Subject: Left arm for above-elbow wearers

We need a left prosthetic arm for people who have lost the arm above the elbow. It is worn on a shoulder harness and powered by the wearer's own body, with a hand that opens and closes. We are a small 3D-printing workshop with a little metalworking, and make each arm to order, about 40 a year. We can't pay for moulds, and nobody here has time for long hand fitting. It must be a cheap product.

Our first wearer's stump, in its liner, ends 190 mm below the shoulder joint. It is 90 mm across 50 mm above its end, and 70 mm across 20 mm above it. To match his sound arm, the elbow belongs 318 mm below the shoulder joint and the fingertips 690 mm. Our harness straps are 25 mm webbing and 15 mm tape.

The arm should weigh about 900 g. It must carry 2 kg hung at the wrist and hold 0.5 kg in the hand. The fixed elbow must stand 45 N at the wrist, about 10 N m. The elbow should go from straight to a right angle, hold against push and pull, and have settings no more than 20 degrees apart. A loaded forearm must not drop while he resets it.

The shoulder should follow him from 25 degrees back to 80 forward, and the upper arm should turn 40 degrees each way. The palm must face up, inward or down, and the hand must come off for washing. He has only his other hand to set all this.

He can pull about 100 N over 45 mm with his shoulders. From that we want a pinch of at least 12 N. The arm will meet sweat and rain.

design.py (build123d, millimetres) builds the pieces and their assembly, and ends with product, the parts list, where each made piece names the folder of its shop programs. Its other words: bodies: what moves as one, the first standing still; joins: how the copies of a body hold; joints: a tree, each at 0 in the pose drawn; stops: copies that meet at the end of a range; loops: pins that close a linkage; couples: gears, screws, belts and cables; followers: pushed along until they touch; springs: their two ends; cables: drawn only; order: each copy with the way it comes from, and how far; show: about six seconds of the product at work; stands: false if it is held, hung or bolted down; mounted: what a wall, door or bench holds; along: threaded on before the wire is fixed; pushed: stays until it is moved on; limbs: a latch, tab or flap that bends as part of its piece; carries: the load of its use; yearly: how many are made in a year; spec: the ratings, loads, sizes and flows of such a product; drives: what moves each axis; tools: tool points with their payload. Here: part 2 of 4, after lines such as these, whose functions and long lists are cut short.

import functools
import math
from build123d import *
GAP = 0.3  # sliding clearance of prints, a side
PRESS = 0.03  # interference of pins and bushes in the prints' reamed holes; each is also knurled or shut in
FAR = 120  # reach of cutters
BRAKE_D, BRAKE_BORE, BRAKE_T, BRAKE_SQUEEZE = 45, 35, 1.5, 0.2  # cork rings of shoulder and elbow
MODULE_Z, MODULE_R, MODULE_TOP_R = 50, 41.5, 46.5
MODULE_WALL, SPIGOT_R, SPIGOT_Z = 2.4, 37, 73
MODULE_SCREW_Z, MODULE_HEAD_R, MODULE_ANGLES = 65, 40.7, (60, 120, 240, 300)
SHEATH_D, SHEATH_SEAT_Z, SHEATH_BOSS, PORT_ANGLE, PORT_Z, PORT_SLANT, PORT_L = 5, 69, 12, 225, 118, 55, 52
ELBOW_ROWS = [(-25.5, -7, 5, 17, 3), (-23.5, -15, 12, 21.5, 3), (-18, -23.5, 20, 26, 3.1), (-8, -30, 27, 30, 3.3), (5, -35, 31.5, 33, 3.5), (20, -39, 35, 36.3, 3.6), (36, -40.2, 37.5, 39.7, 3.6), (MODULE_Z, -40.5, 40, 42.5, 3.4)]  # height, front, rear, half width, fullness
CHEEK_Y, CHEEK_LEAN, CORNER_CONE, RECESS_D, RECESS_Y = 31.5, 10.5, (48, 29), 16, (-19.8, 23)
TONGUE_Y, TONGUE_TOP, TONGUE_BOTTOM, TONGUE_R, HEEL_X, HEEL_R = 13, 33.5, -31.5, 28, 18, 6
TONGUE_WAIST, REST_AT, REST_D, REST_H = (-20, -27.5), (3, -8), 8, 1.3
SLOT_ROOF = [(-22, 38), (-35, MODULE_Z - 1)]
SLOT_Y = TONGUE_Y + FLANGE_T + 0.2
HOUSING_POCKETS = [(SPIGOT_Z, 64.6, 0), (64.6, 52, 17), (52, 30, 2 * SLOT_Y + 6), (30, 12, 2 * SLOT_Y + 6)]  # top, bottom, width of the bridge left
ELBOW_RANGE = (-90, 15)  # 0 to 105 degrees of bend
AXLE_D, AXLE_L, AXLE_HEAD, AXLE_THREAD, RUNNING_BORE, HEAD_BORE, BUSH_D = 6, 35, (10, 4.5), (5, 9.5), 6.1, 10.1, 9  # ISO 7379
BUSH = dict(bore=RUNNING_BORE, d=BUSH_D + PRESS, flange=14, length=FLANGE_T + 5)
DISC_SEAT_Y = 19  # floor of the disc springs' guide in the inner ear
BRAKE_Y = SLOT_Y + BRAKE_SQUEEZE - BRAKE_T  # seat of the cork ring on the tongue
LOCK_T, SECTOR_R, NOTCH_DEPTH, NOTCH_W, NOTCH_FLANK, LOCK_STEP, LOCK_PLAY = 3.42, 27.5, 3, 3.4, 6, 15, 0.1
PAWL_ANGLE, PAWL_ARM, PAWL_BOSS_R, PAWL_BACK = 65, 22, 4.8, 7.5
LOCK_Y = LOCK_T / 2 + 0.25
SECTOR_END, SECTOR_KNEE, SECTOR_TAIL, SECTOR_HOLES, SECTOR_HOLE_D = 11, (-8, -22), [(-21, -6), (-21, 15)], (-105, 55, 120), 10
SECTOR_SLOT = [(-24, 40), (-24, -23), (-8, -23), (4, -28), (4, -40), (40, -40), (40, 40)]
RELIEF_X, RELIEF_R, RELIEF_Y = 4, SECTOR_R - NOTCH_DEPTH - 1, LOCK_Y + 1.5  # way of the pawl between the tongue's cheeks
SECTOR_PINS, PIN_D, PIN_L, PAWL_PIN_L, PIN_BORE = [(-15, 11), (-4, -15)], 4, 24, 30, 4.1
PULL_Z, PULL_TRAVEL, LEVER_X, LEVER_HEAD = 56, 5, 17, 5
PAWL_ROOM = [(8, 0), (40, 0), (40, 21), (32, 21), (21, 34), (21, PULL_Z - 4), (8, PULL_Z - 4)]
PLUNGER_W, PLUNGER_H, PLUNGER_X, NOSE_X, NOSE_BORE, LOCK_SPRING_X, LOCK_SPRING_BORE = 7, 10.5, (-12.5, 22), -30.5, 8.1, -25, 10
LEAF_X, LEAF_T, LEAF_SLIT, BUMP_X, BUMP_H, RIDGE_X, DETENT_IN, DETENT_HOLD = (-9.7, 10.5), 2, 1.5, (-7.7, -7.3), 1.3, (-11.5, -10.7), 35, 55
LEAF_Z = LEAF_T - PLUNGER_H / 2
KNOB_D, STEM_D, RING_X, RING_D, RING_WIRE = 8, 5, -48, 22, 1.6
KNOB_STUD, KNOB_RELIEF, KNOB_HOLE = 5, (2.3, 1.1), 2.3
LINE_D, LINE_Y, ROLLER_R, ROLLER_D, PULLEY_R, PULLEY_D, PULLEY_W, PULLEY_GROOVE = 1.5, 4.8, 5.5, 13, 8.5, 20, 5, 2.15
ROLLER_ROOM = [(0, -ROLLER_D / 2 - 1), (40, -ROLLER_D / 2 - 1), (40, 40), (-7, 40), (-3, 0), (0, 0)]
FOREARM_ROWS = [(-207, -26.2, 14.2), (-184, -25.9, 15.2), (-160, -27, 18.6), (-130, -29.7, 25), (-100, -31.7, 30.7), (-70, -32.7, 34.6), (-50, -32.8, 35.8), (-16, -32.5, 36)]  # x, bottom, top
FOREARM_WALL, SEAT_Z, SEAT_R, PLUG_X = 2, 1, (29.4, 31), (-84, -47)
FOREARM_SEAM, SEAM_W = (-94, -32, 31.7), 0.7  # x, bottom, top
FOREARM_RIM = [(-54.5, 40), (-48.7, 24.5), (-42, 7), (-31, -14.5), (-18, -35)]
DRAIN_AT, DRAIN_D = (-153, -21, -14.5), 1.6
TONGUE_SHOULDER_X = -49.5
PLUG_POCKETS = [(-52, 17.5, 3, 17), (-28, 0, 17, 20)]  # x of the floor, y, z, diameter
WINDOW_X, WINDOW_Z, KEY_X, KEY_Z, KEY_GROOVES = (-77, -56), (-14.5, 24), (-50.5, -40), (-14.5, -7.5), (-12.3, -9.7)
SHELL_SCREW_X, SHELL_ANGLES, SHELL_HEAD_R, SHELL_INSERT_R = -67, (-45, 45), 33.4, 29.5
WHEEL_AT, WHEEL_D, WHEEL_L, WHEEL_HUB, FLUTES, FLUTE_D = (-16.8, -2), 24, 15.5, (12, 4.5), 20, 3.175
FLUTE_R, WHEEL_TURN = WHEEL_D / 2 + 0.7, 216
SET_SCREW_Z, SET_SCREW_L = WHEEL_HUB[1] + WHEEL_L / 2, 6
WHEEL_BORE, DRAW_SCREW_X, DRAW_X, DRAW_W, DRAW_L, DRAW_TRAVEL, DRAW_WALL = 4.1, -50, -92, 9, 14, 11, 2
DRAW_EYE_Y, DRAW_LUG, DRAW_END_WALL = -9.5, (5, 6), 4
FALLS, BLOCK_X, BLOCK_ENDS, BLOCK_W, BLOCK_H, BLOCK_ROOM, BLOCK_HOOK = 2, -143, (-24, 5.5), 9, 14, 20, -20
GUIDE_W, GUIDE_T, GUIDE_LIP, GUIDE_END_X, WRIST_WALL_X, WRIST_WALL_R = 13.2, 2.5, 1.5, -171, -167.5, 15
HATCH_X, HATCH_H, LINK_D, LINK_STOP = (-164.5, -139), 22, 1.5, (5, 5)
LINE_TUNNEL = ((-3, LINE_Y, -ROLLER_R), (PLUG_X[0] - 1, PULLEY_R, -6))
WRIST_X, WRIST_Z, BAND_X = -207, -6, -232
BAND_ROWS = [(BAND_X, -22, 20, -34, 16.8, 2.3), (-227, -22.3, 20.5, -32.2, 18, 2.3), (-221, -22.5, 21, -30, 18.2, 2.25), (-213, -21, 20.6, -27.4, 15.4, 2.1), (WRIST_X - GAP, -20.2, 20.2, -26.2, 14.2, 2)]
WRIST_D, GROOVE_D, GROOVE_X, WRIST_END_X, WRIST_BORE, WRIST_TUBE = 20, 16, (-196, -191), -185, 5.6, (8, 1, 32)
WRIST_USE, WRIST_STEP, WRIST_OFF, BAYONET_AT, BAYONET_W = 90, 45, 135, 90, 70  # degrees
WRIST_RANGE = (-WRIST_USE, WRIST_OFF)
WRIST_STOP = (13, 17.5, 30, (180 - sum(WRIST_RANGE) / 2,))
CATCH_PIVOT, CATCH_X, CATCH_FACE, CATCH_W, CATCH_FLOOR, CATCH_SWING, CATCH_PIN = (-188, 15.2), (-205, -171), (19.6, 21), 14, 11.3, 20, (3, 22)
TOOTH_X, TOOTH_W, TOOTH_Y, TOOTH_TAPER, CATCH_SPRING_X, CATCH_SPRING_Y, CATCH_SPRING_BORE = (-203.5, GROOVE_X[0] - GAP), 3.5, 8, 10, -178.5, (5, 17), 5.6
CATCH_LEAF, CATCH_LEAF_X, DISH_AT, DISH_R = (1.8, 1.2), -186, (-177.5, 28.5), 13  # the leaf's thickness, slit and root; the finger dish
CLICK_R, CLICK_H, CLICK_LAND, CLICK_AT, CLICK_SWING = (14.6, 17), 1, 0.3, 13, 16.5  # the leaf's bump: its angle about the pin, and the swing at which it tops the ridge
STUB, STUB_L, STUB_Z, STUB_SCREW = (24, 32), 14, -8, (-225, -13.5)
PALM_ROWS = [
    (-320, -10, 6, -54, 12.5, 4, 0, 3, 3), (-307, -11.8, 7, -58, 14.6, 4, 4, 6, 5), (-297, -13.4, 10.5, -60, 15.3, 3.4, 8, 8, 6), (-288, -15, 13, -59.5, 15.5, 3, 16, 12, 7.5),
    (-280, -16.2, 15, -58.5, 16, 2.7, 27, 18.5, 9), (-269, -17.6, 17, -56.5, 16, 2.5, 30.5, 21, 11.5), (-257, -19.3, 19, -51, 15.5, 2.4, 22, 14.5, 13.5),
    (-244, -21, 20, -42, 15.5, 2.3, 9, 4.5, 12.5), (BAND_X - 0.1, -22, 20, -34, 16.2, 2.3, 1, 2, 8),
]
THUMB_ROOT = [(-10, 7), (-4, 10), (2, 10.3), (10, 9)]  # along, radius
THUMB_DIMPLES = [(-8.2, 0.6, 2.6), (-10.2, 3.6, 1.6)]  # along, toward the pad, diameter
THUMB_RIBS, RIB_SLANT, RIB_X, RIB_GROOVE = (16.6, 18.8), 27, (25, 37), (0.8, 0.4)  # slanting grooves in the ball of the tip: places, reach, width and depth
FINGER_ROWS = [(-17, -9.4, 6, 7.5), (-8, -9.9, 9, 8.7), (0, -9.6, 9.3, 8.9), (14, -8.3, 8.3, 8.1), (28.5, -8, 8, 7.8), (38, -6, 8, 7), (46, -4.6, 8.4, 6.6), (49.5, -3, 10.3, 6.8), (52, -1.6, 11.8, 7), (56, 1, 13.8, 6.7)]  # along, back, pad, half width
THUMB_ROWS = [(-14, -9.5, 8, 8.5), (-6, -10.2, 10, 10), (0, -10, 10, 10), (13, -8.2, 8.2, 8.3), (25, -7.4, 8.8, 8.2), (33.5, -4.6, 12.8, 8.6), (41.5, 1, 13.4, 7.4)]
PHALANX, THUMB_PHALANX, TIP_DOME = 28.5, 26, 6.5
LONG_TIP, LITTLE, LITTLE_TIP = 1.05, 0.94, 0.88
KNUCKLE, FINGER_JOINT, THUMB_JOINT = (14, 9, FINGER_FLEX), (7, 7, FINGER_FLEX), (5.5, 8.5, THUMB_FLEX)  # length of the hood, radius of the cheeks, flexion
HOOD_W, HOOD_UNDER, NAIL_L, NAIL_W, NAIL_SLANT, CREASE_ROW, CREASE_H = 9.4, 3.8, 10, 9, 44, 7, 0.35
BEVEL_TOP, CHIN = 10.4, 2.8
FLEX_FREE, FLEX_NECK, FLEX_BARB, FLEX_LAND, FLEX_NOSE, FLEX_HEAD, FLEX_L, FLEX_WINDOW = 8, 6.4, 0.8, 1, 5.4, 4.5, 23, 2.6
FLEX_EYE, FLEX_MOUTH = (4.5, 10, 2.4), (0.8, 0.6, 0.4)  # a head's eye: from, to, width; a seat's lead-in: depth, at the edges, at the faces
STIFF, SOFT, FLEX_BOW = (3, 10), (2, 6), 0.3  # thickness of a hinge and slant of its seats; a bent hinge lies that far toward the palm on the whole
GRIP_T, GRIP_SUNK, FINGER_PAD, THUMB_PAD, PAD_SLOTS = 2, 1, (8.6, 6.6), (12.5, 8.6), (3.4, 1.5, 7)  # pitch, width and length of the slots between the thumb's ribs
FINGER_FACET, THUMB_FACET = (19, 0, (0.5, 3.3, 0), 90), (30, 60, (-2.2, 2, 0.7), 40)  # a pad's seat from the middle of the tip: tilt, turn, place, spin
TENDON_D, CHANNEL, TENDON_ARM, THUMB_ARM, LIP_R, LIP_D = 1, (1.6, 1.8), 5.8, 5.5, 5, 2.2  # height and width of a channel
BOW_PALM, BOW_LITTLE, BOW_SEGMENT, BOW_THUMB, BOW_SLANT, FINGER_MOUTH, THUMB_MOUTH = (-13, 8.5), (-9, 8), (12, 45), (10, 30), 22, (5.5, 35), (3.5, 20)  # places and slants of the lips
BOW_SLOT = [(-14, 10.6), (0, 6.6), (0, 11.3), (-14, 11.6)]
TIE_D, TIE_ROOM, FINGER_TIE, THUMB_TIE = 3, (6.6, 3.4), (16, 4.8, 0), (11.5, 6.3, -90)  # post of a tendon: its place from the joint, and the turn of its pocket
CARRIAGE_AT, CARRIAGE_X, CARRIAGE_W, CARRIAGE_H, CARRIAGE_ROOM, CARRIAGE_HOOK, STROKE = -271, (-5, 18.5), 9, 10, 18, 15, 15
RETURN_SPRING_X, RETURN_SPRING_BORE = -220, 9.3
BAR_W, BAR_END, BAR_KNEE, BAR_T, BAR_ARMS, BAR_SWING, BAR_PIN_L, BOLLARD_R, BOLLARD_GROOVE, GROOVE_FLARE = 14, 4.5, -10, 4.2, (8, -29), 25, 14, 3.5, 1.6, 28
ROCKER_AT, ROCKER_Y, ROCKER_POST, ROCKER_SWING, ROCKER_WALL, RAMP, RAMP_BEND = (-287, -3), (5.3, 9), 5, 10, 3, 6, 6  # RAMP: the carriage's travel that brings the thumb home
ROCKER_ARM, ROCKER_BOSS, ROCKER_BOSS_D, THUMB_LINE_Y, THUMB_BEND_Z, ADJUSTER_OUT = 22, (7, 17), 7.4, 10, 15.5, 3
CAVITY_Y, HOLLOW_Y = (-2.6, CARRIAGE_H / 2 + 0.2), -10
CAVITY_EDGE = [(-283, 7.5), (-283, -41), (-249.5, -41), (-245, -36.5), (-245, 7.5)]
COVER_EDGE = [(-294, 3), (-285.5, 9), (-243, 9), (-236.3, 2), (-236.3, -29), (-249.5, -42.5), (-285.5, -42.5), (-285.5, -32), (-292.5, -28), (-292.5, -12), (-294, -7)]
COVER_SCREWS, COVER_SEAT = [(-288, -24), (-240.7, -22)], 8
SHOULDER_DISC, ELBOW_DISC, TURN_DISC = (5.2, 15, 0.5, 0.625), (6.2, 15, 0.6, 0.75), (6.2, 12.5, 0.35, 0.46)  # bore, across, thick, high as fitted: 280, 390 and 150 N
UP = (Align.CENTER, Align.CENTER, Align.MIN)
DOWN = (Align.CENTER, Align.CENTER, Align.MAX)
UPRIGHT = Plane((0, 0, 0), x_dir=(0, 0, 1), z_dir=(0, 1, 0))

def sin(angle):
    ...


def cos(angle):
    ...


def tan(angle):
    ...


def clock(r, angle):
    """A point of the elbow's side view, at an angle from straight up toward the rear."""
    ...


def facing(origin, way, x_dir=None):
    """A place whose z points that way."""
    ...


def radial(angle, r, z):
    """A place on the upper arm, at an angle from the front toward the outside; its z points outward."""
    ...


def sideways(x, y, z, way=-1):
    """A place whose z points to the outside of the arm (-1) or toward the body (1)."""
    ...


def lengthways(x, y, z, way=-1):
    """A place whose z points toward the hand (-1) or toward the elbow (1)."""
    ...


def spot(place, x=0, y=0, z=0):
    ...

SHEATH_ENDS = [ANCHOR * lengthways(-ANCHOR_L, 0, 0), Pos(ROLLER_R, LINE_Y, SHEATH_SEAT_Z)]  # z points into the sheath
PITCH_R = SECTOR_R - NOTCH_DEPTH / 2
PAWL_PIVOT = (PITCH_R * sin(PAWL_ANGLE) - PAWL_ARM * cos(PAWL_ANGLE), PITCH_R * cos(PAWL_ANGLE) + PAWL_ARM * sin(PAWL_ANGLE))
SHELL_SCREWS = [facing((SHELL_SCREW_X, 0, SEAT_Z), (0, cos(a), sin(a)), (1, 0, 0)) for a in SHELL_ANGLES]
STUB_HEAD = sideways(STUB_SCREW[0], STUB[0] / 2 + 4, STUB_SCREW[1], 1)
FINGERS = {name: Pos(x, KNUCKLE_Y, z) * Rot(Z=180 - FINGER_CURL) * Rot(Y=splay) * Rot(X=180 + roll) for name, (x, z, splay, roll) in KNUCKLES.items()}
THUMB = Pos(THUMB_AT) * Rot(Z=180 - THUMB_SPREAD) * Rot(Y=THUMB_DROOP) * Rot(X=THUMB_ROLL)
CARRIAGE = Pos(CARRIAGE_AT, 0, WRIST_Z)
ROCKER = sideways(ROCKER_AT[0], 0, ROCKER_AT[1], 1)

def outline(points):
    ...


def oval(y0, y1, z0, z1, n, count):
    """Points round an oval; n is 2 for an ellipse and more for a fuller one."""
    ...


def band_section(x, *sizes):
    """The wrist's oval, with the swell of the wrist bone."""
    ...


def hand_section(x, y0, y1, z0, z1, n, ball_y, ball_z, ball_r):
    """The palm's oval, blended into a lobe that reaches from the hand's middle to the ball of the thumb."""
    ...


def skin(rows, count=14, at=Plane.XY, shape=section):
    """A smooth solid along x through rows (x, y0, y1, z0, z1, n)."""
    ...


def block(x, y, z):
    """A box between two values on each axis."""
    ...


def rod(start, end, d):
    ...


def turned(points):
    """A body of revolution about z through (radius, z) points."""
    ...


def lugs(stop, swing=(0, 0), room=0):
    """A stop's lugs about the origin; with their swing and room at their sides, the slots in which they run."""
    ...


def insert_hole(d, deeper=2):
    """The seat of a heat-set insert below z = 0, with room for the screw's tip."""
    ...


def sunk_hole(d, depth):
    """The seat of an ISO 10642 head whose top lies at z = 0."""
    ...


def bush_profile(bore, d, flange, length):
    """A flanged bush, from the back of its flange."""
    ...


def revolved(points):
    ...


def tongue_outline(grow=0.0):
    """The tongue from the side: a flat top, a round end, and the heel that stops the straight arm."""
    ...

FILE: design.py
def make_elbow_housing():
    outside = skin([(z, x0, x1, -y, y, n) for z, x0, x1, y, n in ELBOW_ROWS], 16, UPRIGHT)
    swept = Rot(Z=-ELBOW_RANGE[1]) * tongue_outline(0.6)
    side, half = PLUNGER_W / 2 + GAP, PLUNGER_H / 2 + GAP
    with BuildPart() as housing:
        add(outside)
        with BuildSketch(Plane.YZ):  # flat cheeks
            Polygon(*((way * (CHEEK_Y + z * tan(CHEEK_LEAN)), z) for way, z in ((-1, -40), (1, -40), (1, 60), (-1, 60))), align=None)
        extrude(amount=FAR, both=True, mode=Mode.INTERSECT)
        r, z = CORNER_CONE
        add(turned([(MODULE_R - (r - MODULE_R) / (MODULE_Z - z), MODULE_Z + 1), (r, z), (r + 10, z), (r + 10, MODULE_Z + 1)]), mode=Mode.SUBTRACT)
        add(turned([(0, MODULE_Z - 2), (SPIGOT_R, MODULE_Z - 2), (SPIGOT_R, SPIGOT_Z - 1), (SPIGOT_R - 1, SPIGOT_Z), (0, SPIGOT_Z)]))
        with BuildSketch(Plane.XZ):  # slot: its roof stops the bent arm, its rear edge the straight one
            add(swept)
            Polygon((-60, -40), (60, -40), (60, HEEL_X), (SLOT_ROOF[0][0], HEEL_X), *SLOT_ROOF, (-60, SLOT_ROOF[1][1]), align=None)
        extrude(amount=SLOT_Y, both=True, mode=Mode.SUBTRACT)
        for y, way, bore in zip(RECESS_Y, (-1, 1), (HEAD_BORE, RUNNING_BORE)):  # the axle's head slides in the outer ear, so that its nut presses the tongue against the inner one
            with Locations(sideways(0, y, 0, way)):
                Cylinder(RECESS_D / 2, CHEEK_Y, align=UP, mode=Mode.SUBTRACT)
                Cylinder(bore / 2, abs(y), align=DOWN, mode=Mode.SUBTRACT)
        add(rod((0, DISC_SEAT_Y, 0), (0, RECESS_Y[1], 0), ELBOW_DISC[1] + 0.4), mode=Mode.SUBTRACT)  # guide of the disc springs
        floor, depth = PULL_Z - half, BUMP_H + 0.2
        with BuildSketch(Plane.XZ):  # room of the pawl, and the way of the plunger's detent on each side of its ridge
            Polygon(*PAWL_ROOM, align=None)
            for crest, end, flank in ((RIDGE_X[1], FAR, DETENT_IN), (RIDGE_X[0], RIDGE_X[0] - PULL_TRAVEL, -DETENT_HOLD)):
                add(Face(Wire.make_polygon([(crest, floor), (crest + depth / tan(flank), floor - depth), (end, floor - depth), (end, floor)][::1 if flank > 0 else -1])))
        extrude(amount=LOCK_Y, both=True, mode=Mode.SUBTRACT)
        x, z = PAWL_PIVOT
        add([rod((x, -PAWL_PIN_L / 2 - 4, z), (x, FAR, z), PIN_D - PRESS), rod((x, PAWL_PIN_L / 2, z), (x, FAR, z), PIN_D + 1)], mode=Mode.SUBTRACT)
        add(block((PLUNGER_X[0] - PULL_TRAVEL, FAR), (-side, side), (floor, PULL_Z + half)), mode=Mode.SUBTRACT)  # guide of the plunger
        add([rod((LOCK_SPRING_X, 0, PULL_Z), (FAR, 0, PULL_Z), LOCK_SPRING_BORE), rod((-FAR, 0, PULL_Z), (0, 0, PULL_Z), NOSE_BORE)], mode=Mode.SUBTRACT)
        add([rod((ROLLER_R, LINE_Y, 0), (ROLLER_R, LINE_Y, SHEATH_SEAT_Z), LINE_D + 1.3), SHEATH_ENDS[1] * insert_hole(5, 0.6),
             rod(spot(SHEATH_ENDS[1]), (ROLLER_R, LINE_Y, SPIGOT_Z), SHEATH_BOSS + 1)], mode=Mode.SUBTRACT)  # way of the cable, and seat of the sheath's fitting
        for top, bottom, bridge in HOUSING_POCKETS:  # lightening pockets
            with BuildSketch(Plane.XY.offset(top)):
                Circle(SPIGOT_R - 3)
                if bridge:
                    Rectangle(FAR, bridge, mode=Mode.SUBTRACT)
                if top < MODULE_Z:
                    Ellipse(SPIGOT_R - 3.5, CHEEK_Y - 1, mode=Mode.INTERSECT)
                elif bottom > MODULE_Z:  # bosses of the inserts and of the sheath
                    with Locations(*(Rot(Z=a) * Pos(-SPIGOT_R, 0) for a in MODULE_ANGLES)):
                        RectangleRounded(20, 10, 3, mode=Mode.SUBTRACT)
                    with Locations((ROLLER_R, LINE_Y)):
                        Circle(SHEATH_BOSS / 2, mode=Mode.SUBTRACT)
            extrude(amount=bottom - top, mode=Mode.SUBTRACT)
        add([radial(a, SPIGOT_R - 0.1, MODULE_SCREW_Z) * insert_hole(3) for a in MODULE_ANGLES], mode=Mode.SUBTRACT)
    return housing.part


def tooth(grow, top):
    """A notch of the sector, or with less width the pawl's tooth, about its place on the pitch circle."""
    half = [(NOTCH_W / 2 + grow + y * tan(NOTCH_FLANK), y) for y in (-NOTCH_DEPTH / 2, top)]
    return [*((-x, y) for x, y in reversed(half)), *half]


def sector_outline():
    """The lock's wheel about the axle, with a notch for each step of the elbow's range. Both flanks are steep, so it holds both ways."""
    first, last = PAWL_ANGLE - ELBOW_RANGE[1], PAWL_ANGLE - ELBOW_RANGE[0]
    with BuildSketch() as outline:
        with BuildLine():
            rim = ThreePointArc(clock(SECTOR_R, first - SECTOR_END), (SECTOR_R, 0), clock(SECTOR_R, last + SECTOR_END))
            Polyline(rim @ 1, SECTOR_KNEE, *SECTOR_TAIL, rim @ 0)
        make_face()
        with Locations(*(Rot(Z=-a) * Pos(0, PITCH_R) for a in range(first, last + 1, LOCK_STEP))):
            Polygon(*tooth(0, NOTCH_DEPTH), align=None, mode=Mode.SUBTRACT)
        Circle(AXLE_D / 2 + 0.25, mode=Mode.SUBTRACT)
        with Locations(*(clock(SECTOR_R / 2, a) for a in SECTOR_HOLES)):  # lightening holes
            Circle(SECTOR_HOLE_D / 2, mode=Mode.SUBTRACT)
        with Locations(*SECTOR_PINS):
            Circle(PIN_D / 2, mode=Mode.SUBTRACT)
    return outline.sketch


def make_sector():
    with BuildPart() as sector:
        extrude(sector_outline(), amount=LOCK_T)
    return sector.part


def pawl_outline():
    """A bell crank about its pivot, whose lever is longer than the tooth's arm. The tooth's load points at the pivot, so no load lifts it out."""
    head, clear = Vector(LEVER_X, PULL_Z) - Vector(PAWL_PIVOT), NOTCH_DEPTH / 2 + 0.5
    tip = [(PAWL_ARM + x, y) for x, y in tooth(-LOCK_PLAY, clear)]
    with BuildSketch() as outline:
        with Locations(Rot(Z=-PAWL_ANGLE)):
            Polygon((0, -4), (0.6 * PAWL_ARM, 0.8), *tip, (tip[-1][0], PAWL_BACK - 2), (PAWL_ARM - 1, PAWL_BACK), (0, 4), align=None)
        Circle(PAWL_BOSS_R)
        Polygon((-3.5, 0), (3.5, 0), head + (1.4, -1.5), head + (-1.7, -1.2), align=None)
        with Locations(head):
            Circle(LEVER_HEAD / 2)
        Circle(PIN_BORE / 2, mode=Mode.SUBTRACT)
    return outline.sketch


def make_pawl():
    with BuildPart() as pawl:
        extrude(pawl_outline(), amount=LOCK_T)
    return pawl.part


def make_plunger():
    """The lock spring pushes it back, and its slot works the pawl's lever. Pulled right out, its leaf clicks over a ridge and keeps the lock open
    until the knob is pushed, so that the wearer's one hand is free to move the forearm."""
    side, half, slot = PLUNGER_W / 2, PLUNGER_H / 2, LEVER_HEAD / 2 + 0.1
    tip, root = LEAF_X
    with BuildPart() as plunger:
        add(block(PLUNGER_X, (-side, side), (-half, half)))
        with BuildSketch(Plane(lengthways(PLUNGER_X[0], 0, 0))):
            RegularPolygon(side, 8, major_radius=False, rotation=22.5)
        extrude(amount=PLUNGER_X[0] - NOSE_X)
        with BuildSketch(Plane.XZ):
            Polygon(*((LEVER_X + x, z) for x, z in ((-slot - 0.6, -half), (slot + 0.6, -half), (slot, -2), (slot, half), (-slot, half), (-slot, -2))), align=None)
        extrude(amount=LOCK_Y, both=True, mode=Mode.SUBTRACT)
        with BuildSketch(Plane.XZ) as free:
            Polygon((tip - 1, -half), (tip, -half), (tip, LEAF_Z), (root, LEAF_Z), (root, LEAF_Z + LEAF_SLIT), (tip - 1, LEAF_Z + LEAF_SLIT), align=None)
            fillet(free.vertices().group_by(Axis.X)[-1], 0.6)
        extrude(amount=side, both=True, mode=Mode.SUBTRACT)
        with BuildSketch(Plane.XZ):
            Polygon((BUMP_X[0] - BUMP_H / tan(DETENT_IN), -half), (BUMP_X[0], -half - BUMP_H), (BUMP_X[1], -half - BUMP_H), (BUMP_X[1] + BUMP_H / tan(DETENT_HOLD), -half), align=None)
        extrude(amount=LOCK_Y - GAP, both=True)
        add(lengthways(NOSE_X, 0, 0) * insert_hole(3), mode=Mode.SUBTRACT)
    return plunger.part


def knob_profile():
    """From the shoulder that seats on the plunger (z = 0): the M3 stud below, and the stem above as far as the ball."""
    (neck, width), stem = KNOB_RELIEF, NOSE_X - RING_X - math.sqrt(KNOB_D ** 2 - STEM_D ** 2) / 2
    return [(0, -KNOB_STUD), (1.1, -KNOB_STUD), (1.5, 0.4 - KNOB_STUD), (1.5, -width), (neck / 2, -width), (neck / 2, 0), (STEM_D / 2, 0), (STEM_D / 2, stem)]


def make_pull_knob():
    """The ring is sprung tight in its straight eye, so it stays up where the finger leaves it, clear of the forearm."""
    centre = NOSE_X - RING_X
    with BuildPart() as knob:
        with BuildSketch(Plane.XZ):
            with BuildLine():
                stem = Polyline(*knob_profile())
                ball = ThreePointArc(stem @ 1, (KNOB_D / 2, centre), (0, centre + KNOB_D / 2))
                Line(ball @ 1, stem @ 0)
            make_face()
        revolve(axis=Axis.Z)
        with Locations((0, 0, centre)):
            Cylinder(KNOB_HOLE / 2, 2 * KNOB_D, rotation=(0, 90, 0), mode=Mode.SUBTRACT)
    return knob.part


def make_elbow_bush():
    return revolved(bush_profile(**BUSH))


def sheave(bore, r, d):
    """Carries the middle of the line at radius r."""
    root, w, g = r - LINE_D / 2, PULLEY_W / 2, PULLEY_GROOVE / 2
    return revolved([(bore / 2, -w), (d / 2, -w), (d / 2, -g), (root, -g), (root, g), (d / 2, g), (d / 2, w), (bore / 2, w)])


def make_elbow_roller():
    """It is small, so that bending the arm takes little cable."""
    return sheave(RUNNING_BORE, ROLLER_R, ROLLER_D)


def make_pulley():
    return sheave(PIN_BORE, PULLEY_R, PULLEY_D)


# Forearm

@functools.cache
def behind_rim():
    """All that lies on the elbow's side of the forearm's slanting rim."""
    with BuildPart() as room:
        with BuildSketch(Plane.XZ):
            with BuildLine():
                rim = Spline(*FOREARM_RIM)
                Polyline(rim @ 1, (60, FOREARM_RIM[-1][1]), (60, FOREARM_RIM[0][1]), rim @ 0)
            make_face()
        extrude(amount=50, both=True)
    return room.part


def seat(less):
    """The taper by which the shell sits on the tongue's plug."""
    small, large = (r - less for r in SEAT_R)
    return lengthways(0, 0, SEAT_Z, 1) * turned([(0, PLUG_X[0]), (small, PLUG_X[0]), (large, PLUG_X[1]), (large, 0), (0, 0)])


def window():
    with Locations((sum(WINDOW_X) / 2, sum(WINDOW_Z) / 2)):
        RectangleRounded(WINDOW_X[1] - WINDOW_X[0], WINDOW_Z[1] - WINDOW_Z[0], 9)


def round_rows(rows, inset=0):
    return [(x, (z0 - z1) / 2 + inset, (z1 - z0) / 2 - inset, z0 + inset, z1 - inset, 2) for x, z0, z1 in rows]


def make_forearm_shell():
    hollow = skin(round_rows(FOREARM_ROWS[1:5], FOREARM_WALL) + round_rows([(PLUG_X[0] + 0.5, SEAT_Z - SEAT_R[0], SEAT_Z + SEAT_R[0])], -0.2), 10)
    axis, r, rails = lengthways(0, 0, WRIST_Z, 1), WRIST_D / 2 + 0.2, BLOCK_H / 2 + GAP + GUIDE_T + 0.2
    with BuildPart() as shell:
        add(skin(round_rows(FOREARM_ROWS), 12))
        add(hollow & axis * turned([(0, WRIST_WALL_X), (WRIST_WALL_R, WRIST_WALL_X), (WRIST_WALL_R + 30, WRIST_WALL_X + 30), (WRIST_WALL_R + 30, 0), (0, 0)]), mode=Mode.SUBTRACT)
        add([seat(0), behind_rim()], mode=Mode.SUBTRACT)
        x, bottom, top = FOREARM_SEAM
        seam_r = (top - bottom) / 2
        add(lengthways(x, 0, bottom + seam_r, 1) * turned([(seam_r - SEAM_W / 2, 0), (seam_r + SEAM_W / 2, -SEAM_W), (seam_r + SEAM_W / 2, SEAM_W)]), mode=Mode.SUBTRACT)
        with BuildSketch(Plane.XZ):
            window()
            with Locations((KEY_X[0] - 0.2, sum(KEY_Z) / 2)):  # notch of the plug's key
                Rectangle(30, KEY_Z[1] - KEY_Z[0] + 0.4, align=(Align.MIN, Align.CENTER))
        extrude(amount=50, mode=Mode.SUBTRACT)
        with BuildSketch(Plane.XZ):  # hatch through which the hand's link is hooked on
            with Locations((sum(HATCH_X) / 2, WRIST_Z)):
                RectangleRounded(HATCH_X[1] - HATCH_X[0], HATCH_H, 8)
        extrude(amount=-50, mode=Mode.SUBTRACT)
        with Locations(facing(DRAIN_AT, (0, DRAIN_AT[1], DRAIN_AT[2] - WRIST_Z))):
            Cylinder(DRAIN_D / 2, 5 * FOREARM_WALL, mode=Mode.SUBTRACT)
        add([place * Pos(0, 0, SHELL_HEAD_R) * sunk_hole(3, 6) for place in SHELL_SCREWS], mode=Mode.SUBTRACT)
        add(block((GUIDE_END_X, WRIST_WALL_X), (-GUIDE_W / 2 - 0.2, GUIDE_W / 2 + 0.2), (WRIST_Z - rails, WRIST_Z + rails)), mode=Mode.SUBTRACT)  # seat of the tongue's rails
        add(axis * turned([(0, WRIST_X - 1), (r + 1.8, WRIST_X - 1), (r, WRIST_X + 0.8), (r, WRIST_END_X + 0.5), (WRIST_BORE / 2 + 1.7, WRIST_END_X + 0.5), (WRIST_BORE / 2 + 0.7, WRIST_END_X + 2),
                           (WRIST_BORE / 2 + 0.7, WRIST_WALL_X), (0, WRIST_WALL_X)]), mode=Mode.SUBTRACT)  # wrist bearing
        with BuildSketch(Plane(axis).offset(GROOVE_X[0] + GAP)):  # bayonet lug that keeps the hand on
            add(lugs((GROOVE_D / 2 + GAP, r + 1, BAYONET_W, (BAYONET_AT,))))
        extrude(amount=GROOVE_X[1] - GROOVE_X[0] - GAP - 0.1)
        with BuildSketch(Plane(axis).offset(WRIST_X)):
            add(lugs(WRIST_STOP, WRIST_RANGE, GAP))
        extrude(amount=2.6, mode=Mode.SUBTRACT)
        (x, y), (pin_d, pin_l) = CATCH_PIVOT, CATCH_PIN
        add([Pos(0, 0, WRIST_Z) * room for room in (  # bed of the wrist catch, with the ways of its tooth, spring and pin
            block((CATCH_X[0] - GAP, CATCH_X[1] + 1.4), (CATCH_FLOOR, 30), (-CATCH_W / 2 - 0.2, CATCH_W / 2 + 0.2)),
            block((CATCH_X[0] - GAP, TOOTH_X[1] + GAP), (0, CATCH_FLOOR), (-TOOTH_W / 2 - 0.2, TOOTH_W / 2 + 0.2)),
            rod((CATCH_SPRING_X, CATCH_SPRING_Y[0], 0), (CATCH_SPRING_X, CATCH_FLOOR, 0), CATCH_SPRING_BORE),
            rod((x, y, -30), (x, y, 30), pin_d - PRESS), *(rod((x, y, way * pin_l / 2), (x, y, way * 30), pin_d + 0.6) for way in (-1, 1)))], mode=Mode.SUBTRACT)
        wall, depth = CATCH_W / 2 + 0.2, CLICK_H + 0.2
        with BuildSketch(Plane(Pos(x, y, WRIST_Z) * Rot(Z=CLICK_AT - CLICK_SWING) * lengthways(CLICK_R[0] - 2, 0, 0, 1))):  # way of the catch's bump on each side of its ridge
            for way, flank, end in ((1, DETENT_IN, 15), (-1, DETENT_HOLD, 3.5)):
                add(Face(Wire.make_polygon([(way * u, v) for u, v in ((CLICK_LAND / 2, wall), (end, wall), (end, wall + depth), (CLICK_LAND / 2 + depth / tan(flank), wall + depth))][::way])))
        extrude(amount=CLICK_R[1] - CLICK_R[0] + 3, mode=Mode.SUBTRACT)
        with Locations((*DISH_AT, WRIST_Z)):  # finger dish round the catch's tail
            Sphere(DISH_R, mode=Mode.SUBTRACT)
    return shell.part


def make_tongue():
    wheel_y, wheel_z = WHEEL_AT
    guide, draw = BLOCK_H / 2 + GAP, DRAW_W / 2 + GAP
    draw_way, block_end = (DRAW_X - DRAW_L - DRAW_TRAVEL, DRAW_X + DRAW_TRAVEL), BLOCK_X + BLOCK_ROOM
    shell_room = block((PLUG_X[0] - 1, 0), (-50, 50), (-45, 45)) - Pos(GAP, 0, 0) * behind_rim() + block((PLUG_X[0] - 1, TONGUE_SHOULDER_X), (-50, 50), (-45, 45))
    with BuildPart() as tongue:
        with BuildSketch(Plane.XZ):
            add(tongue_outline())
        extrude(amount=TONGUE_Y, both=True)
        add(block(PLUG_X, (-40, 40), (-40, 40)) - behind_rim())  # plug
        add(shell_room - seat(0.15), mode=Mode.SUBTRACT)
        add(block(KEY_X, (-40, -26), KEY_Z) & rod((KEY_X[0], 0, SEAT_Z), (KEY_X[1], 0, SEAT_Z), 2 * SEAT_R[1] + 5))
        add([block(KEY_X, (-40, 0.7 - SEAT_R[1]), (z - 0.4, z + 0.4)) for z in KEY_GROOVES], mode=Mode.SUBTRACT)
        with Locations((*REST_AT, TONGUE_BOTTOM - REST_H)):  # pad on which the elbow is rested
            Cylinder(REST_D / 2, 3 * REST_H, align=UP)
        with BuildSketch(Plane.XZ.offset(TONGUE_Y)):
            window()
        extrude(amount=30, mode=Mode.SUBTRACT)
        rails, lips, lug_top = (WRIST_Z - guide - GUIDE_T, WRIST_Z + guide + GUIDE_T), (WRIST_Z - guide + GUIDE_LIP, WRIST_Z + guide - GUIDE_LIP), WRIST_Z + DRAW_LUG[0] / 2 + 0.8
        add(block((GUIDE_END_X + GAP, PLUG_X[0]), (-GUIDE_W / 2, GUIDE_W / 2), rails))  # grooved rails of the pulley block
        add([block((GUIDE_END_X, block_end + PULLEY_D / 2 + 0.6), (-GUIDE_W, GUIDE_W), lips),
             block((GUIDE_END_X, block_end + BLOCK_ENDS[1]), (-BLOCK_W / 2 - GAP, BLOCK_W / 2 + GAP), (WRIST_Z - guide, WRIST_Z + guide))], mode=Mode.SUBTRACT)
        with BuildSketch(Plane(lengthways(PLUG_X[0], 0, 0, 1))):  # guide of the draw pin, open below
            outer, top = wheel_y - draw - DRAW_WALL, wheel_z + draw + DRAW_WALL
            Polygon((outer, wheel_z - draw), (wheel_y + draw, wheel_z - draw), (wheel_y + draw, lug_top), (-GUIDE_W / 2, lug_top), (-GUIDE_W / 2, top), (outer, top), align=None)
        extrude(amount=draw_way[0] - DRAW_END_WALL - PLUG_X[0])
        add(block(draw_way, (wheel_y - draw, wheel_y + draw), (wheel_z - draw, wheel_z + draw)), mode=Mode.SUBTRACT)
        add([rod((WINDOW_X[0], *WHEEL_AT), (WINDOW_X[1], *WHEEL_AT), WHEEL_D + 1), block(WINDOW_X, (-40, wheel_y), (wheel_z - WHEEL_D / 2 - 0.5, wheel_z + WHEEL_D / 2 + 0.5)),
             rod((draw_way[0] - DRAW_END_WALL, *WHEEL_AT), (PLUG_X[1], *WHEEL_AT), 4.3), rod((DRAW_SCREW_X, *WHEEL_AT), (PLUG_X[1] + 1, *WHEEL_AT), 7.4)], mode=Mode.SUBTRACT)
        with BuildSketch(Plane.XZ):  # slot of the sector and the pawl
            Polygon(*SECTOR_SLOT, align=None)
        extrude(amount=LOCK_Y, both=True, mode=Mode.SUBTRACT)
        relief = sideways(0, 0, 0) * turned([(RELIEF_R - RELIEF_Y, 0), (RELIEF_R, -RELIEF_Y), (FAR / 2, -RELIEF_Y), (FAR / 2, RELIEF_Y), (RELIEF_R, RELIEF_Y)])
        add(relief & block((RELIEF_X, FAR), (-FAR, FAR), (-FAR, FAR)), mode=Mode.SUBTRACT)  # the brake presses the cheeks onto the sector, so they stand back round its notches
        add(rod((0, BRAKE_Y, 0), (0, SLOT_Y, 0), BRAKE_D + 2 * GAP), mode=Mode.SUBTRACT)  # seat of the elbow's cork ring
        with BuildSketch(Plane.XZ):  # room of the roller and the cable
            Circle(ROLLER_D / 2 + 1)
            Polygon(*ROLLER_ROOM, align=None)
        extrude(amount=-(LINE_Y + PULLEY_W / 2 + 0.4), mode=Mode.SUBTRACT)
        add(rod(*LINE_TUNNEL, LINE_D + 1.5), mode=Mode.SUBTRACT)
        add([rod((PLUG_X[0], y, z), (x, y, z), d) for x, y, z, d in PLUG_POCKETS], mode=Mode.SUBTRACT)
        add(rod((0, -FAR, 0), (0, FAR, 0), BUSH_D), mode=Mode.SUBTRACT)
        add([rod((x, -TONGUE_Y, z), (x, TONGUE_Y, z), PIN_D - PRESS) for x, z in SECTOR_PINS], mode=Mode.SUBTRACT)
        add([place * Pos(0, 0, SHELL_INSERT_R) * insert_hole(3) for place in SHELL_SCREWS], mode=Mode.SUBTRACT)
    return tongue.part

def make_thumbwheel():
    """Turns the tensioner's screw, on which a set screw holds it."""
    (hub_d, hub_l), r, bore = WHEEL_HUB, WHEEL_D / 2, WHEEL_BORE / 2
    with BuildPart() as wheel:
        with BuildSketch(Plane.XZ):
            Polygon((bore, 0), (hub_d / 2, 0), (hub_d / 2, hub_l), (r, hub_l), (r, hub_l + WHEEL_L), (bore, hub_l + WHEEL_L), align=None)
        revolve(axis=Axis.Z)
        with Locations((0, 0, hub_l)):
            with PolarLocations(FLUTE_R, FLUTES):
                Cylinder(FLUTE_D / 2, WHEEL_L, align=UP, mode=Mode.SUBTRACT)
        add(rod((0, 0, SET_SCREW_Z), (r + 1, 0, SET_SCREW_Z), 3), mode=Mode.SUBTRACT)
    return wheel.part


def make_draw_pin():
    """The dead end of the grip cable is knotted behind its lug, and its square keeps it from turning. The insert goes in from the front, so that the pull seats it."""
    eye, (lug_w, lug_l) = Vector(DRAW_EYE_Y, WRIST_Z) - Vector(WHEEL_AT), DRAW_LUG
    with BuildPart() as pin:
        Box(DRAW_W, DRAW_W, DRAW_L, align=DOWN)
        chamfer(pin.edges().filter_by(Axis.Z), 0.5)
        with BuildSketch(Plane.XY.offset(-DRAW_L)):
            with Locations(eye + (lug_w / 2, 0)):
                RectangleRounded(eye.X + lug_w / 2, lug_w, 1, align=(Align.MAX, Align.CENTER))
            with Locations(eye):
                Circle(LINE_D / 2 + 0.2, mode=Mode.SUBTRACT)
        extrude(amount=lug_l)
        add(Pos(0, 0, -DRAW_L) * Rot(X=180) * insert_hole(4, DRAW_L), mode=Mode.SUBTRACT)
    return pin.part


def keyhole(wall):
    """The seat of one stop of the hand's link, whose wire leaves along +x through the wall. It is open toward +y, and the wire clicks through its narrow slot."""
    d, length = LINK_STOP
    with BuildPart() as room:
        for bore, slot, depth in ((d + 0.4, d + 0.4, -length - 0.5), (LINK_D + 0.5, LINK_D - 0.2, wall)):
            with BuildSketch(Plane.YZ):
                Circle(bore / 2)
                Rectangle(2 * d, slot, align=(Align.MIN, Align.CENTER))
            extrude(amount=depth)
    return room.part


def make_pulley_block():
    """Hangs in one bight of the grip cable, and doubles its pull on the hand's link. The wall round the pulley keeps a slack cable in the groove."""
    with BuildPart() as clevis:
        add(block(BLOCK_ENDS, (-BLOCK_W / 2, BLOCK_W / 2), (-BLOCK_H / 2, BLOCK_H / 2)))
        chamfer(clevis.edges().filter_by(Axis.X), 0.4)
        Cylinder(PULLEY_D / 2 + 0.6, PULLEY_W + 2 * GAP, mode=Mode.SUBTRACT)
        Cylinder((PIN_D - PRESS) / 2, BLOCK_H, mode=Mode.SUBTRACT)
        add(Pos(BLOCK_HOOK, 0) * Rot(Y=180) * keyhole(BLOCK_HOOK - BLOCK_ENDS[0]), mode=Mode.SUBTRACT)
    return clevis.part


# Wrist

def wrist_tooth(grow):
    """The section of the catch's tooth, or with play of a notch, from its tip outward. The taper leaves the ribs between the notches a broad root, and is too slight to lift the tooth."""
    half = [(y - TOOTH_Y, TOOTH_W / 2 + grow + (y - WRIST_D / 2) * tan(TOOTH_TAPER)) for y in (TOOTH_Y, CATCH_FLOOR + 1)]
    return [*((y, -z) for y, z in half), *reversed(half)]


def make_wrist_catch():
    """A rocker that lies flush in the forearm. Pressing its tail lifts the tooth; pressed right in, its leaf clicks over a ridge and keeps it open,
    so that the wearer's one hand is free to turn the wrist. A push on its raised nose lets the tooth drop into the next notch. The bayonet keeps the hand on."""
    (x, y), (front, rear), under = CATCH_PIVOT, CATCH_X, CATCH_FLOOR + GAP
    tail = y - (y - CATCH_FLOOR - 0.1) / cos(CATCH_SWING)  # the tail's underside lies on the floor of its bed when pressed
    with BuildPart() as catch:
        with BuildSketch():
            Polygon((front + 0.4, under), (x + (under - tail) / tan(CATCH_SWING), under), (rear, tail + (rear - x) * tan(CATCH_SWING)), (rear, CATCH_FACE[1]), (x, CATCH_FACE[0] + 0.4), (front, CATCH_FACE[0]), align=None)
            with Locations(CATCH_PIVOT):
                Circle(CATCH_PIN[0] / 2 + 0.15, mode=Mode.SUBTRACT)
        extrude(amount=CATCH_W / 2, both=True)
        with BuildPart():  # tooth
            with BuildSketch():
                Polygon((front + 0.4, under), (TOOTH_X[0], TOOTH_Y), (TOOTH_X[1], TOOTH_Y), (TOOTH_X[1], under), align=None)
            extrude(amount=TOOTH_W / 2, both=True)
            with BuildSketch(Plane.YZ.offset(front)):
                with Locations((TOOTH_Y, 0)):
                    Polygon(*wrist_tooth(0), align=None)
            extrude(amount=x - front, mode=Mode.INTERSECT)
        add(rod((CATCH_SPRING_X, CATCH_FLOOR, 0), (CATCH_SPRING_X, CATCH_SPRING_Y[1], 0), CATCH_SPRING_BORE), mode=Mode.SUBTRACT)
        side, (leaf, slit), land = CATCH_W / 2, CATCH_LEAF, CLICK_LAND / 2
        with BuildSketch(Plane.XZ):
            with Locations((CATCH_LEAF_X, side - leaf - slit / 2)):
                SlotOverall(2 * (rear - x), slit, align=(Align.MIN, Align.CENTER))
        extrude(amount=-30, mode=Mode.SUBTRACT)
        with BuildSketch(Plane(Pos(x, y) * Rot(Z=CLICK_AT) * lengthways(CLICK_R[0], 0, 0, 1))):
            Polygon((-land - CLICK_H / tan(DETENT_IN), side), (land + CLICK_H / tan(DETENT_HOLD), side), (land, side + CLICK_H), (-land, side + CLICK_H), align=None)
        extrude(amount=CLICK_R[1] - CLICK_R[0])
    return catch.part


def stub_outline(grow):
    RectangleRounded(STUB[0] + 2 * grow, STUB[1] + 2 * grow, 7 + grow)


def make_wrist_band():
    r, root = WRIST_D / 2, GROOVE_D / 2
    axis = lengthways(0, 0, WRIST_Z, 1)
    with BuildPart() as wrist:
        add(skin(BAND_ROWS, 10, shape=band_section))
        add(axis * turned([(0, WRIST_X - 1), (r, WRIST_X - 1), (r, GROOVE_X[0]), (root, GROOVE_X[0]), (root, GROOVE_X[1]), (r, GROOVE_X[1]), (r, WRIST_END_X - 1), (r - 1, WRIST_END_X), (0, WRIST_END_X)]))  # bayonet spigot
        with BuildSketch(Plane(axis).offset(GROOVE_X[0] + 1)):
            add(lugs((root + 0.1, r + 1, BAYONET_W + 6, (BAYONET_AT - WRIST_OFF,))))
        extrude(amount=WRIST_END_X - GROOVE_X[0], mode=Mode.SUBTRACT)
        with BuildSketch(Plane(axis).offset(CATCH_X[0] - GAP)):  # notches of the wrist catch
            with PolarLocations(TOOTH_Y, 2 * WRIST_USE // WRIST_STEP + 1, -WRIST_USE, 2 * WRIST_USE, endpoint=True):
                Polygon(*wrist_tooth(GAP / 2), align=None)
        extrude(amount=TOOTH_X[1] - CATCH_X[0] + 2 * GAP, mode=Mode.SUBTRACT)
        with BuildSketch(Plane(axis).offset(WRIST_X - 1)):  # stop of the turn
            add(lugs(WRIST_STOP))
        extrude(amount=3.3)
        with BuildSketch(Plane(lengthways(BAND_X, 0, STUB_Z, 1))):  # socket of the palm's stub
            stub_outline(0.15)
        extrude(amount=STUB_L + GAP, mode=Mode.SUBTRACT)
        add(rod((BAND_X, 0, WRIST_Z), (WRIST_END_X, 0, WRIST_Z), WRIST_TUBE[0] + 0.1), mode=Mode.SUBTRACT)
        with Locations(STUB_HEAD):
            Cylinder(3.2, 10, align=UP, mode=Mode.SUBTRACT)
            Cylinder(1.7, 10, align=DOWN, mode=Mode.SUBTRACT)
    return wrist.part


def make_wrist_tube():
    """Takes the bending of the spigot, whose layers lie across it, and lines the way of the hand's link."""
    d, wall, length = WRIST_TUBE
    with BuildPart() as tube:
        with BuildSketch():
            Circle(d / 2)
            Circle(d / 2 - wall, mode=Mode.SUBTRACT)
        extrude(amount=length)
    return tube.part


# Hand. A joint's frame: x from the piece with the hood to the piece with the cheeks, y toward the palm, z the axis.

def flex_hinge(thick):
    """A neck with a barbed head at each end. An eye in each head lets the barbs close as they pass the seat's throat: about 9 N push it home, 5 N if it is wetted."""
    neck, barb, (start, end, eye) = FLEX_NECK / 2, FLEX_L / 2 - FLEX_HEAD, FLEX_EYE
    quarter = [(barb, neck), (barb, neck + FLEX_BARB), (barb + FLEX_LAND, neck + FLEX_BARB), (FLEX_L / 2, FLEX_NOSE / 2)]
    half = [*((x, -y) for x, y in quarter), *reversed(quarter)]
    with BuildPart() as hinge:
        with BuildSketch():
            Polygon(*half, *((-x, -y) for x, y in half), align=None)
            with GridLocations(start + end, 0, 2, 1):
                SlotOverall(end - start, eye, mode=Mode.SUBTRACT)
        extrude(amount=thick)
    return hinge.part


def make_flex_hinge():
    """Bearing and return spring of one finger joint, in rubber of 85 Shore A."""
    return flex_hinge(STIFF[0])


def make_thumb_hinge():
    """The thumb's outer joint is soft, so it closes onto its stop before the knuckle starts. Every load on the tip then leaves it there, and the one tendon holds the knuckle."""
    return flex_hinge(SOFT[0])


@functools.cache
def flex_slot(hinge=STIFF, windows=False):
    """Both seats of a hinge: a flared mouth, a throat, and a pocket for the head. They slant toward the palm, so that the flat hinge is bent as it sits and holds the finger open."""
    (thick, slant), (lead, edges, faces), mouth, barb = hinge, FLEX_MOUTH, FLEX_FREE / 2, FLEX_L / 2 - FLEX_HEAD - 0.1
    side, neck = thick / 2 + 0.1, FLEX_NECK / 2 + 0.1
    with BuildPart() as slot:
        for x, flare in ((mouth, 1), (mouth + lead, 0)):
            with BuildSketch(Plane.YZ.offset(x)):
                Rectangle(2 * (side + flare * faces), 2 * (neck + flare * edges))
        loft()
        add([block((mouth - 1, mouth), (-side - faces, side + faces), (-neck - edges, neck + edges)), block((mouth, barb), (-side, side), (-neck, neck))])
        with BuildSketch(Plane.XZ):
            half = [(barb, neck + FLEX_BARB), (barb + FLEX_WINDOW, neck + FLEX_BARB), (FLEX_L / 2 + 0.4, FLEX_NOSE / 2 + GAP)]
            Polygon(*((x, -z) for x, z in half), *reversed(half), align=None)
        extrude(amount=side, both=True)
        if windows:  # behind the cheeks of a knuckle, and of the thumb's tip, the barbs lie in open windows
            add(block((barb, barb + FLEX_WINDOW), (-side, side), (-HOOD_W / 2 - GAP / 2, HOOD_W / 2 + GAP / 2)))
    seat = slot.part.solid().rotate(Axis((mouth, 0, 0), (0, 0, 1)), slant)
    return Compound([seat, seat.rotate(Axis.Y, 180)])


@functools.cache
def joint_room(way, hood, r, flex, across=(-16, 16), reach=60):
    """What a joint takes from the piece with the hood (1) or with the cheeks (-1). The bevels on the palm side meet at full flexion, and the hood lies on its bed when open."""
    slope, free, high = tan(flex / 2), FLEX_FREE / 2, 22
    end, half = hood + GAP * (way < 0), HOOD_W / 2 + GAP * (way < 0)
    bevel = [(-way * BEVEL_TOP * slope, BEVEL_TOP), (way * (high * cos(flex) - BEVEL_TOP * slope), BEVEL_TOP + high * sin(flex)), (way * reach, BEVEL_TOP + high * sin(flex))]
    with BuildPart() as room:
        with BuildSketch(Plane.XY.offset(across[0])):
            Polygon((way * reach, -high), (-way * 0.15, -high), (-way * 0.15, 0.15 / slope), *bevel, align=None)
            Circle(r + GAP * (way > 0), mode=Mode.ADD if way > 0 else Mode.SUBTRACT)
        extrude(amount=across[1] - across[0])
        Box(3 * reach, 4 * high, 2 * half, mode=Mode.SUBTRACT)
        with BuildSketch():
            Polygon((way * reach, -high), (end, -high), (end, -HOOD_UNDER), (-way * free, -HOOD_UNDER), (-way * free, CHIN), (-way * CHIN * slope, CHIN), *bevel, align=None)
        extrude(amount=half, both=True)
    return room.part


def digit_rows(rows, phalanx, girth=1, tip=1):
    """A finger's rows with a domed end; tip stretches what lies beyond the middle joint."""
    rows = [(x if x <= phalanx else phalanx + (x - phalanx) * tip, y0 * girth, y1 * girth, -w * girth, w * girth, 2.3) for x, y0, y1, w in rows]
    x, y0, y1, _, w, n = rows[-1]
    for turn in (25, 50, 70, 84):
        mid, half = (y0 + y1) / 2 + 0.3 * TIP_DOME * sin(turn), (y1 - y0) / 2 * cos(turn)
        rows.append((x + TIP_DOME * sin(turn), mid - half, mid + half, -w * cos(turn), w * cos(turn), 2.1))
    return rows


def tendon_channel(start, end, arm, slants):
    """The way of a tendon from start to end. At an end with a slant its roof curves away toward the palm, so that the line meets no edge when the joint is bent."""
    roof, reach = arm + TENDON_D / 2, 14
    corners = [(start - reach * (slants[0] > 0), roof + reach * tan(slants[0])), (end + reach * (slants[1] > 0), roof + reach * tan(slants[1]))]
    with BuildPart() as channel:
        with BuildSketch():
            with BuildLine():
                FilletPolyline(corners[0], *((x, roof) for x, slant in zip((start, end), slants) if slant), corners[1], radius=LIP_R)
                Polyline(corners[1], *((x, roof - CHANNEL[0]) for x, _ in reversed(corners)), corners[0])
            make_face()
        extrude(amount=CHANNEL[1] / 2, both=True)
    return channel.part


def tie_room():
    """The pocket round the post to which a tendon is tied; it is open toward +y."""
    d, width = TIE_ROOM
    with BuildPart() as room:
        with BuildSketch():
            Circle(d / 2)
            Rectangle(d, 3 * d, align=(Align.CENTER, Align.MIN))
            Circle(TIE_D / 2, mode=Mode.SUBTRACT)
        extrude(amount=width / 2, both=True)
    return room.part


def facet(rows, tilt, turn, place, spin):
    """The floor of the seat of a tip's pad; z points out of it."""
    x, back, pad, *_ = rows[-5]
    return Pos(x, (back + pad) / 2) * Rot(X=turn) * Rot(Z=-tilt) * Pos(place) * Rot(X=-90) * Rot(Z=spin)


def pad_outline(size, grow=0.0):
    SlotOverall(size[0] + 2 * grow, size[1] + 2 * grow)


def first_segment(rows, phalanx, knuckle_shape, joint_shape, arm, mouths, seats):
    """About the knuckle; it has the hood of both joints. The tendon spans the knuckle like a bowstring, which lengthens its lever there."""
    knuckle, joint, ((start, first), (end, second)) = Rot(Y=180), Pos(phalanx, 0), mouths
    with BuildPart() as segment:
        add(skin(rows, 26))
        add(knuckle * joint_room(1, *knuckle_shape), mode=Mode.SUBTRACT)
        add(joint * joint_room(1, *joint_shape), mode=Mode.SUBTRACT)
        add([flex_slot(windows=True), joint * seats], mode=Mode.SUBTRACT)
        add(tendon_channel(start, phalanx - end, arm, (first, second)), mode=Mode.SUBTRACT)
    return segment.part


def tip_segment(rows, phalanx, joint_shape, arm, mouth, tie, seat, pad, hinge):
    """About the knuckle; it has the cheeks of the middle joint, the nail, the seat of the rubber pad, and the post of the tendon."""
    outside, joint = skin(rows, 26), Pos(phalanx, 0)
    x, y0, *_ = rows[-5]
    with BuildPart() as nail:
        with BuildSketch(Plane(Pos(x, y0 + NAIL_L / 2 - 1.2, 0) * Rot(Z=NAIL_SLANT) * Rot(X=90))):
            RectangleRounded(NAIL_L, NAIL_W, NAIL_W / 2 - 0.3)
        extrude(amount=12)
        add(Pos(-0.3, 0.4, 0) * outside, mode=Mode.SUBTRACT)
    with BuildPart() as segment:
        add(outside)
        add(joint * joint_room(-1, *joint_shape), mode=Mode.SUBTRACT)
        add([joint * flex_slot(hinge), nail.part], mode=Mode.SUBTRACT)
        with Locations(facet(rows, *seat) * Pos(0, 0, GRIP_SUNK)):
            Cylinder(pad[0] + 1, 8, align=UP, mode=Mode.SUBTRACT)
        with BuildSketch(Plane(facet(rows, *seat))):
            pad_outline(pad, 0.1)
        extrude(amount=GRIP_T, mode=Mode.SUBTRACT)
        along, up, turn = tie
        add([joint * tendon_channel(mouth[0], along - TIE_D / 2 - 0.5, arm, (mouth[1], 0)), joint * Pos(along, up) * Rot(X=turn) * tie_room()], mode=Mode.SUBTRACT)
        if phalanx == PHALANX:  # a finger has a crease where its last joint would be
            x, y0, y1, z0, z1, n = rows[CREASE_ROW]
            with BuildSketch(Plane.YZ.offset(x)):
                with Locations((y0, 0)):
                    Rectangle(y1 - y0, 3 * z1)
                add(Face(outline(oval(y0 + CREASE_H, y1 - CREASE_H, z0 + CREASE_H, z1 - CREASE_H, n, 24))), mode=Mode.SUBTRACT)
            extrude(amount=CREASE_H, both=True, mode=Mode.SUBTRACT)
        else:
            width, depth = RIB_GROOVE
            for z in THUMB_RIBS:
                add(Rot(Y=RIB_SLANT) * block(RIB_X, (8, 20), (z - width / 2, z + width / 2)) - Pos(0, -depth, -depth / 2) * outside, mode=Mode.SUBTRACT)
    return segment.part


def finger_rows(name):
    if name == "thumb":
        return digit_rows(THUMB_ROWS, THUMB_PHALANX)
    return digit_rows(FINGER_ROWS, PHALANX, *{"middle": (1, LONG_TIP), "little": (LITTLE, LITTLE_TIP)}.get(name, ()))


def tendon_arm(name):
    return {"thumb": THUMB_ARM, "little": TENDON_ARM * LITTLE}.get(name, TENDON_ARM)


def finger_segment(name):
    return first_segment(finger_rows(name), PHALANX, KNUCKLE, FINGER_JOINT, tendon_arm(name), (BOW_SEGMENT, FINGER_MOUTH), flex_slot())


def finger_tip(name):
    return tip_segment(finger_rows(name), PHALANX, FINGER_JOINT, tendon_arm(name), FINGER_MOUTH, FINGER_TIE, FINGER_FACET, FINGER_PAD, STIFF)


def make_finger_segment():
    return finger_segment("index")


def make_little_segment():
    return finger_segment("little")


def make_thumb_segment():
    return first_segment(finger_rows("thumb"), THUMB_PHALANX, THUMB_JOINT, THUMB_JOINT, THUMB_ARM, (BOW_THUMB, THUMB_MOUTH), flex_slot(SOFT, windows=True))


def make_fingertip():
    return finger_tip("index")


def make_middle_fingertip():
    return finger_tip("middle")


def make_little_fingertip():
    return finger_tip("little")


def make_thumb_tip():
    return tip_segment(finger_rows("thumb"), THUMB_PHALANX, THUMB_JOINT, THUMB_ARM, THUMB_MOUTH, THUMB_TIE, THUMB_FACET, THUMB_PAD, SOFT)


def make_finger_pad():
    with BuildPart() as pad:
        with BuildSketch():
            pad_outline(FINGER_PAD)
        extrude(amount=GRIP_T)
    return pad.part


def make_thumb_pad():
    """Two slots part it into three ribs."""
    pitch, width, length = PAD_SLOTS
    with BuildPart() as pad:
        with BuildSketch():
            pad_outline(THUMB_PAD)
            with GridLocations(0, pitch, 1, 2):
                SlotOverall(length, width, mode=Mode.SUBTRACT)
        extrude(amount=GRIP_T)
    return pad.part


@functools.cache
def hand_body():
    """The palm with the ball of the thumb."""
    with BuildPart() as hand:
        add(skin(PALM_ROWS, 22, shape=hand_section))
        add(skin([(x, -r, r, -r, r, 2.2) for x, r in THUMB_ROOT], 8, Plane(THUMB)))
    return hand.part


def cover_room(grow):
    with BuildPart() as room:
        with BuildSketch(Plane.XZ.offset(-CAVITY_Y[1])) as edge:
            Polygon(*COVER_EDGE, align=None)
            fillet(edge.vertices(), 5)
            if grow:
                offset(amount=grow)
        extrude(amount=40, dir=(0, 1, 0))
    return room.part


def tendon_way(name):
    """A finger's tendon in the palm: from its side of a bollard, over the lip behind the knuckle, and out toward the bent finger."""
    arm, side = {"index": (0, 1), "middle": (0, -1), "ring": (1, 1), "little": (1, -1)}[name]
    place, (x, y) = FINGERS[name], BOW_LITTLE if name == "little" else BOW_PALM
    return [spot(CARRIAGE, z=BAR_ARMS[arm] + side * BOLLARD_R), spot(place, x, y), spot(place, 0, y - x * tan(BOW_SLANT))]


def bent_bore(start, corner, end):
    """A tendon's bore, which takes its corner on an arc."""
    with BuildPart() as bore:
        with BuildLine():
            FilletPolyline(start, corner, end, radius=LIP_R + LIP_D / 2)
        with BuildSketch(Plane(start, z_dir=corner - start)):
            Circle(LIP_D / 2)
        sweep()
    return bore.part


THUMB_WAY = [spot(ROCKER, ROCKER_ARM, ROCKER_BOSS[0], THUMB_LINE_Y), Vector(ROCKER_AT[0] + ROCKER_ARM, THUMB_LINE_Y, THUMB_BEND_Z), spot(THUMB, BOW_THUMB[0], THUMB_ARM)]


def make_palm():
    track = CARRIAGE_W / 2 + GAP
    with BuildPart() as palm:
        add(hand_body())
        for name, place in FINGERS.items():
            across = (-20 if name == "little" else -11.5, 20 if name == "index" else 11.5)
            add(place * Rot(Y=180) * joint_room(-1, *KNUCKLE, across, 40), mode=Mode.SUBTRACT)
            add(place * flex_slot(), mode=Mode.SUBTRACT)
        add(THUMB * Rot(Y=180) * joint_room(-1, *THUMB_JOINT, (-13, 13), 20), mode=Mode.SUBTRACT)
        add(THUMB * flex_slot(), mode=Mode.SUBTRACT)
        add([THUMB * rod((x, y, 8), (x, y, 18), d) for x, y, d in THUMB_DIMPLES], mode=Mode.SUBTRACT)
        with BuildSketch(Plane(lengthways(BAND_X - 1, 0, STUB_Z, 1))):  # stub
            stub_outline(0)
        extrude(amount=STUB_L + 1)
        chamfer(palm.faces().sort_by(Axis.X)[-1].edges(), 0.8)
        add(cover_room(0.2), mode=Mode.SUBTRACT)
        with BuildSketch(Plane.XZ.offset(-CAVITY_Y[0])) as cavity:  # room of the balance bar
            Polygon(*CAVITY_EDGE, align=None)
            fillet(cavity.vertices(), 2)
        extrude(amount=CAVITY_Y[0] - CAVITY_Y[1], mode=Mode.SUBTRACT)
        with BuildSketch(Plane.XZ.offset(-CAVITY_Y[0])):  # hollow beside the carriage's track
            add(cavity.sketch_local)
            with Locations((CARRIAGE_AT, WRIST_Z - track - 2)):
                Rectangle(FAR, FAR, align=(Align.CENTER, Align.MIN), mode=Mode.SUBTRACT)
        extrude(amount=CAVITY_Y[0] - HOLLOW_Y, mode=Mode.SUBTRACT)
        add(CARRIAGE * block((CARRIAGE_X[0], CARRIAGE_X[1] + CARRIAGE_ROOM + 0.5), (-CAVITY_Y[1], CAVITY_Y[1]), (-track, track)), mode=Mode.SUBTRACT)
        add([rod((CAVITY_EDGE[0][0] + 0.5, 0, WRIST_Z), (RETURN_SPRING_X, 0, WRIST_Z), RETURN_SPRING_BORE), rod((BAND_X, 0, WRIST_Z), (WRIST_X, 0, WRIST_Z), WRIST_BORE)], mode=Mode.SUBTRACT)
        for name, place in FINGERS.items():  # bores and bowstring slots of the tendons
            start, lip, end = tendon_way(name)
            start += Vector(STROKE / 2, 0, 0)
            add(bent_bore(start, lip, end), mode=Mode.SUBTRACT)
            add(Solid.make_cone(LIP_D / 2 - GAP, LIP_D + GAP, (start - lip).length, Plane(lip, z_dir=start - lip)), mode=Mode.SUBTRACT)
            x, y = BOW_LITTLE if name == "little" else BOW_PALM
            with BuildSketch(Plane(place)):
                Polygon((x + 1, y - 1), (0, tendon_arm(name) - 0.5), (0, y - x * tan(BOW_SLANT)), (x + 1, y + 0.4), align=None)
            extrude(amount=CHANNEL[1] / 2, both=True, mode=Mode.SUBTRACT)
        add(bent_bore(*THUMB_WAY), mode=Mode.SUBTRACT)
        with BuildSketch(Plane(THUMB)):  # bowstring slot of the thumb's tendon
            Polygon(*BOW_SLOT, align=None)
        extrude(amount=CHANNEL[1] / 2, both=True, mode=Mode.SUBTRACT)
        with Locations(ROCKER * Pos(0, 0, CAVITY_Y[1])):  # post of the thumb's rocker
            Cylinder(ROCKER_POST / 2, ROCKER_Y[1] - CAVITY_Y[1], align=UP)
        add([sideways(x, CAVITY_Y[1], z, 1) * insert_hole(3) for x, z in COVER_SCREWS], mode=Mode.SUBTRACT)
        add(sideways(STUB_SCREW[0], STUB[0] / 2, STUB_SCREW[1], 1) * insert_hole(3), mode=Mode.SUBTRACT)
    return palm.part
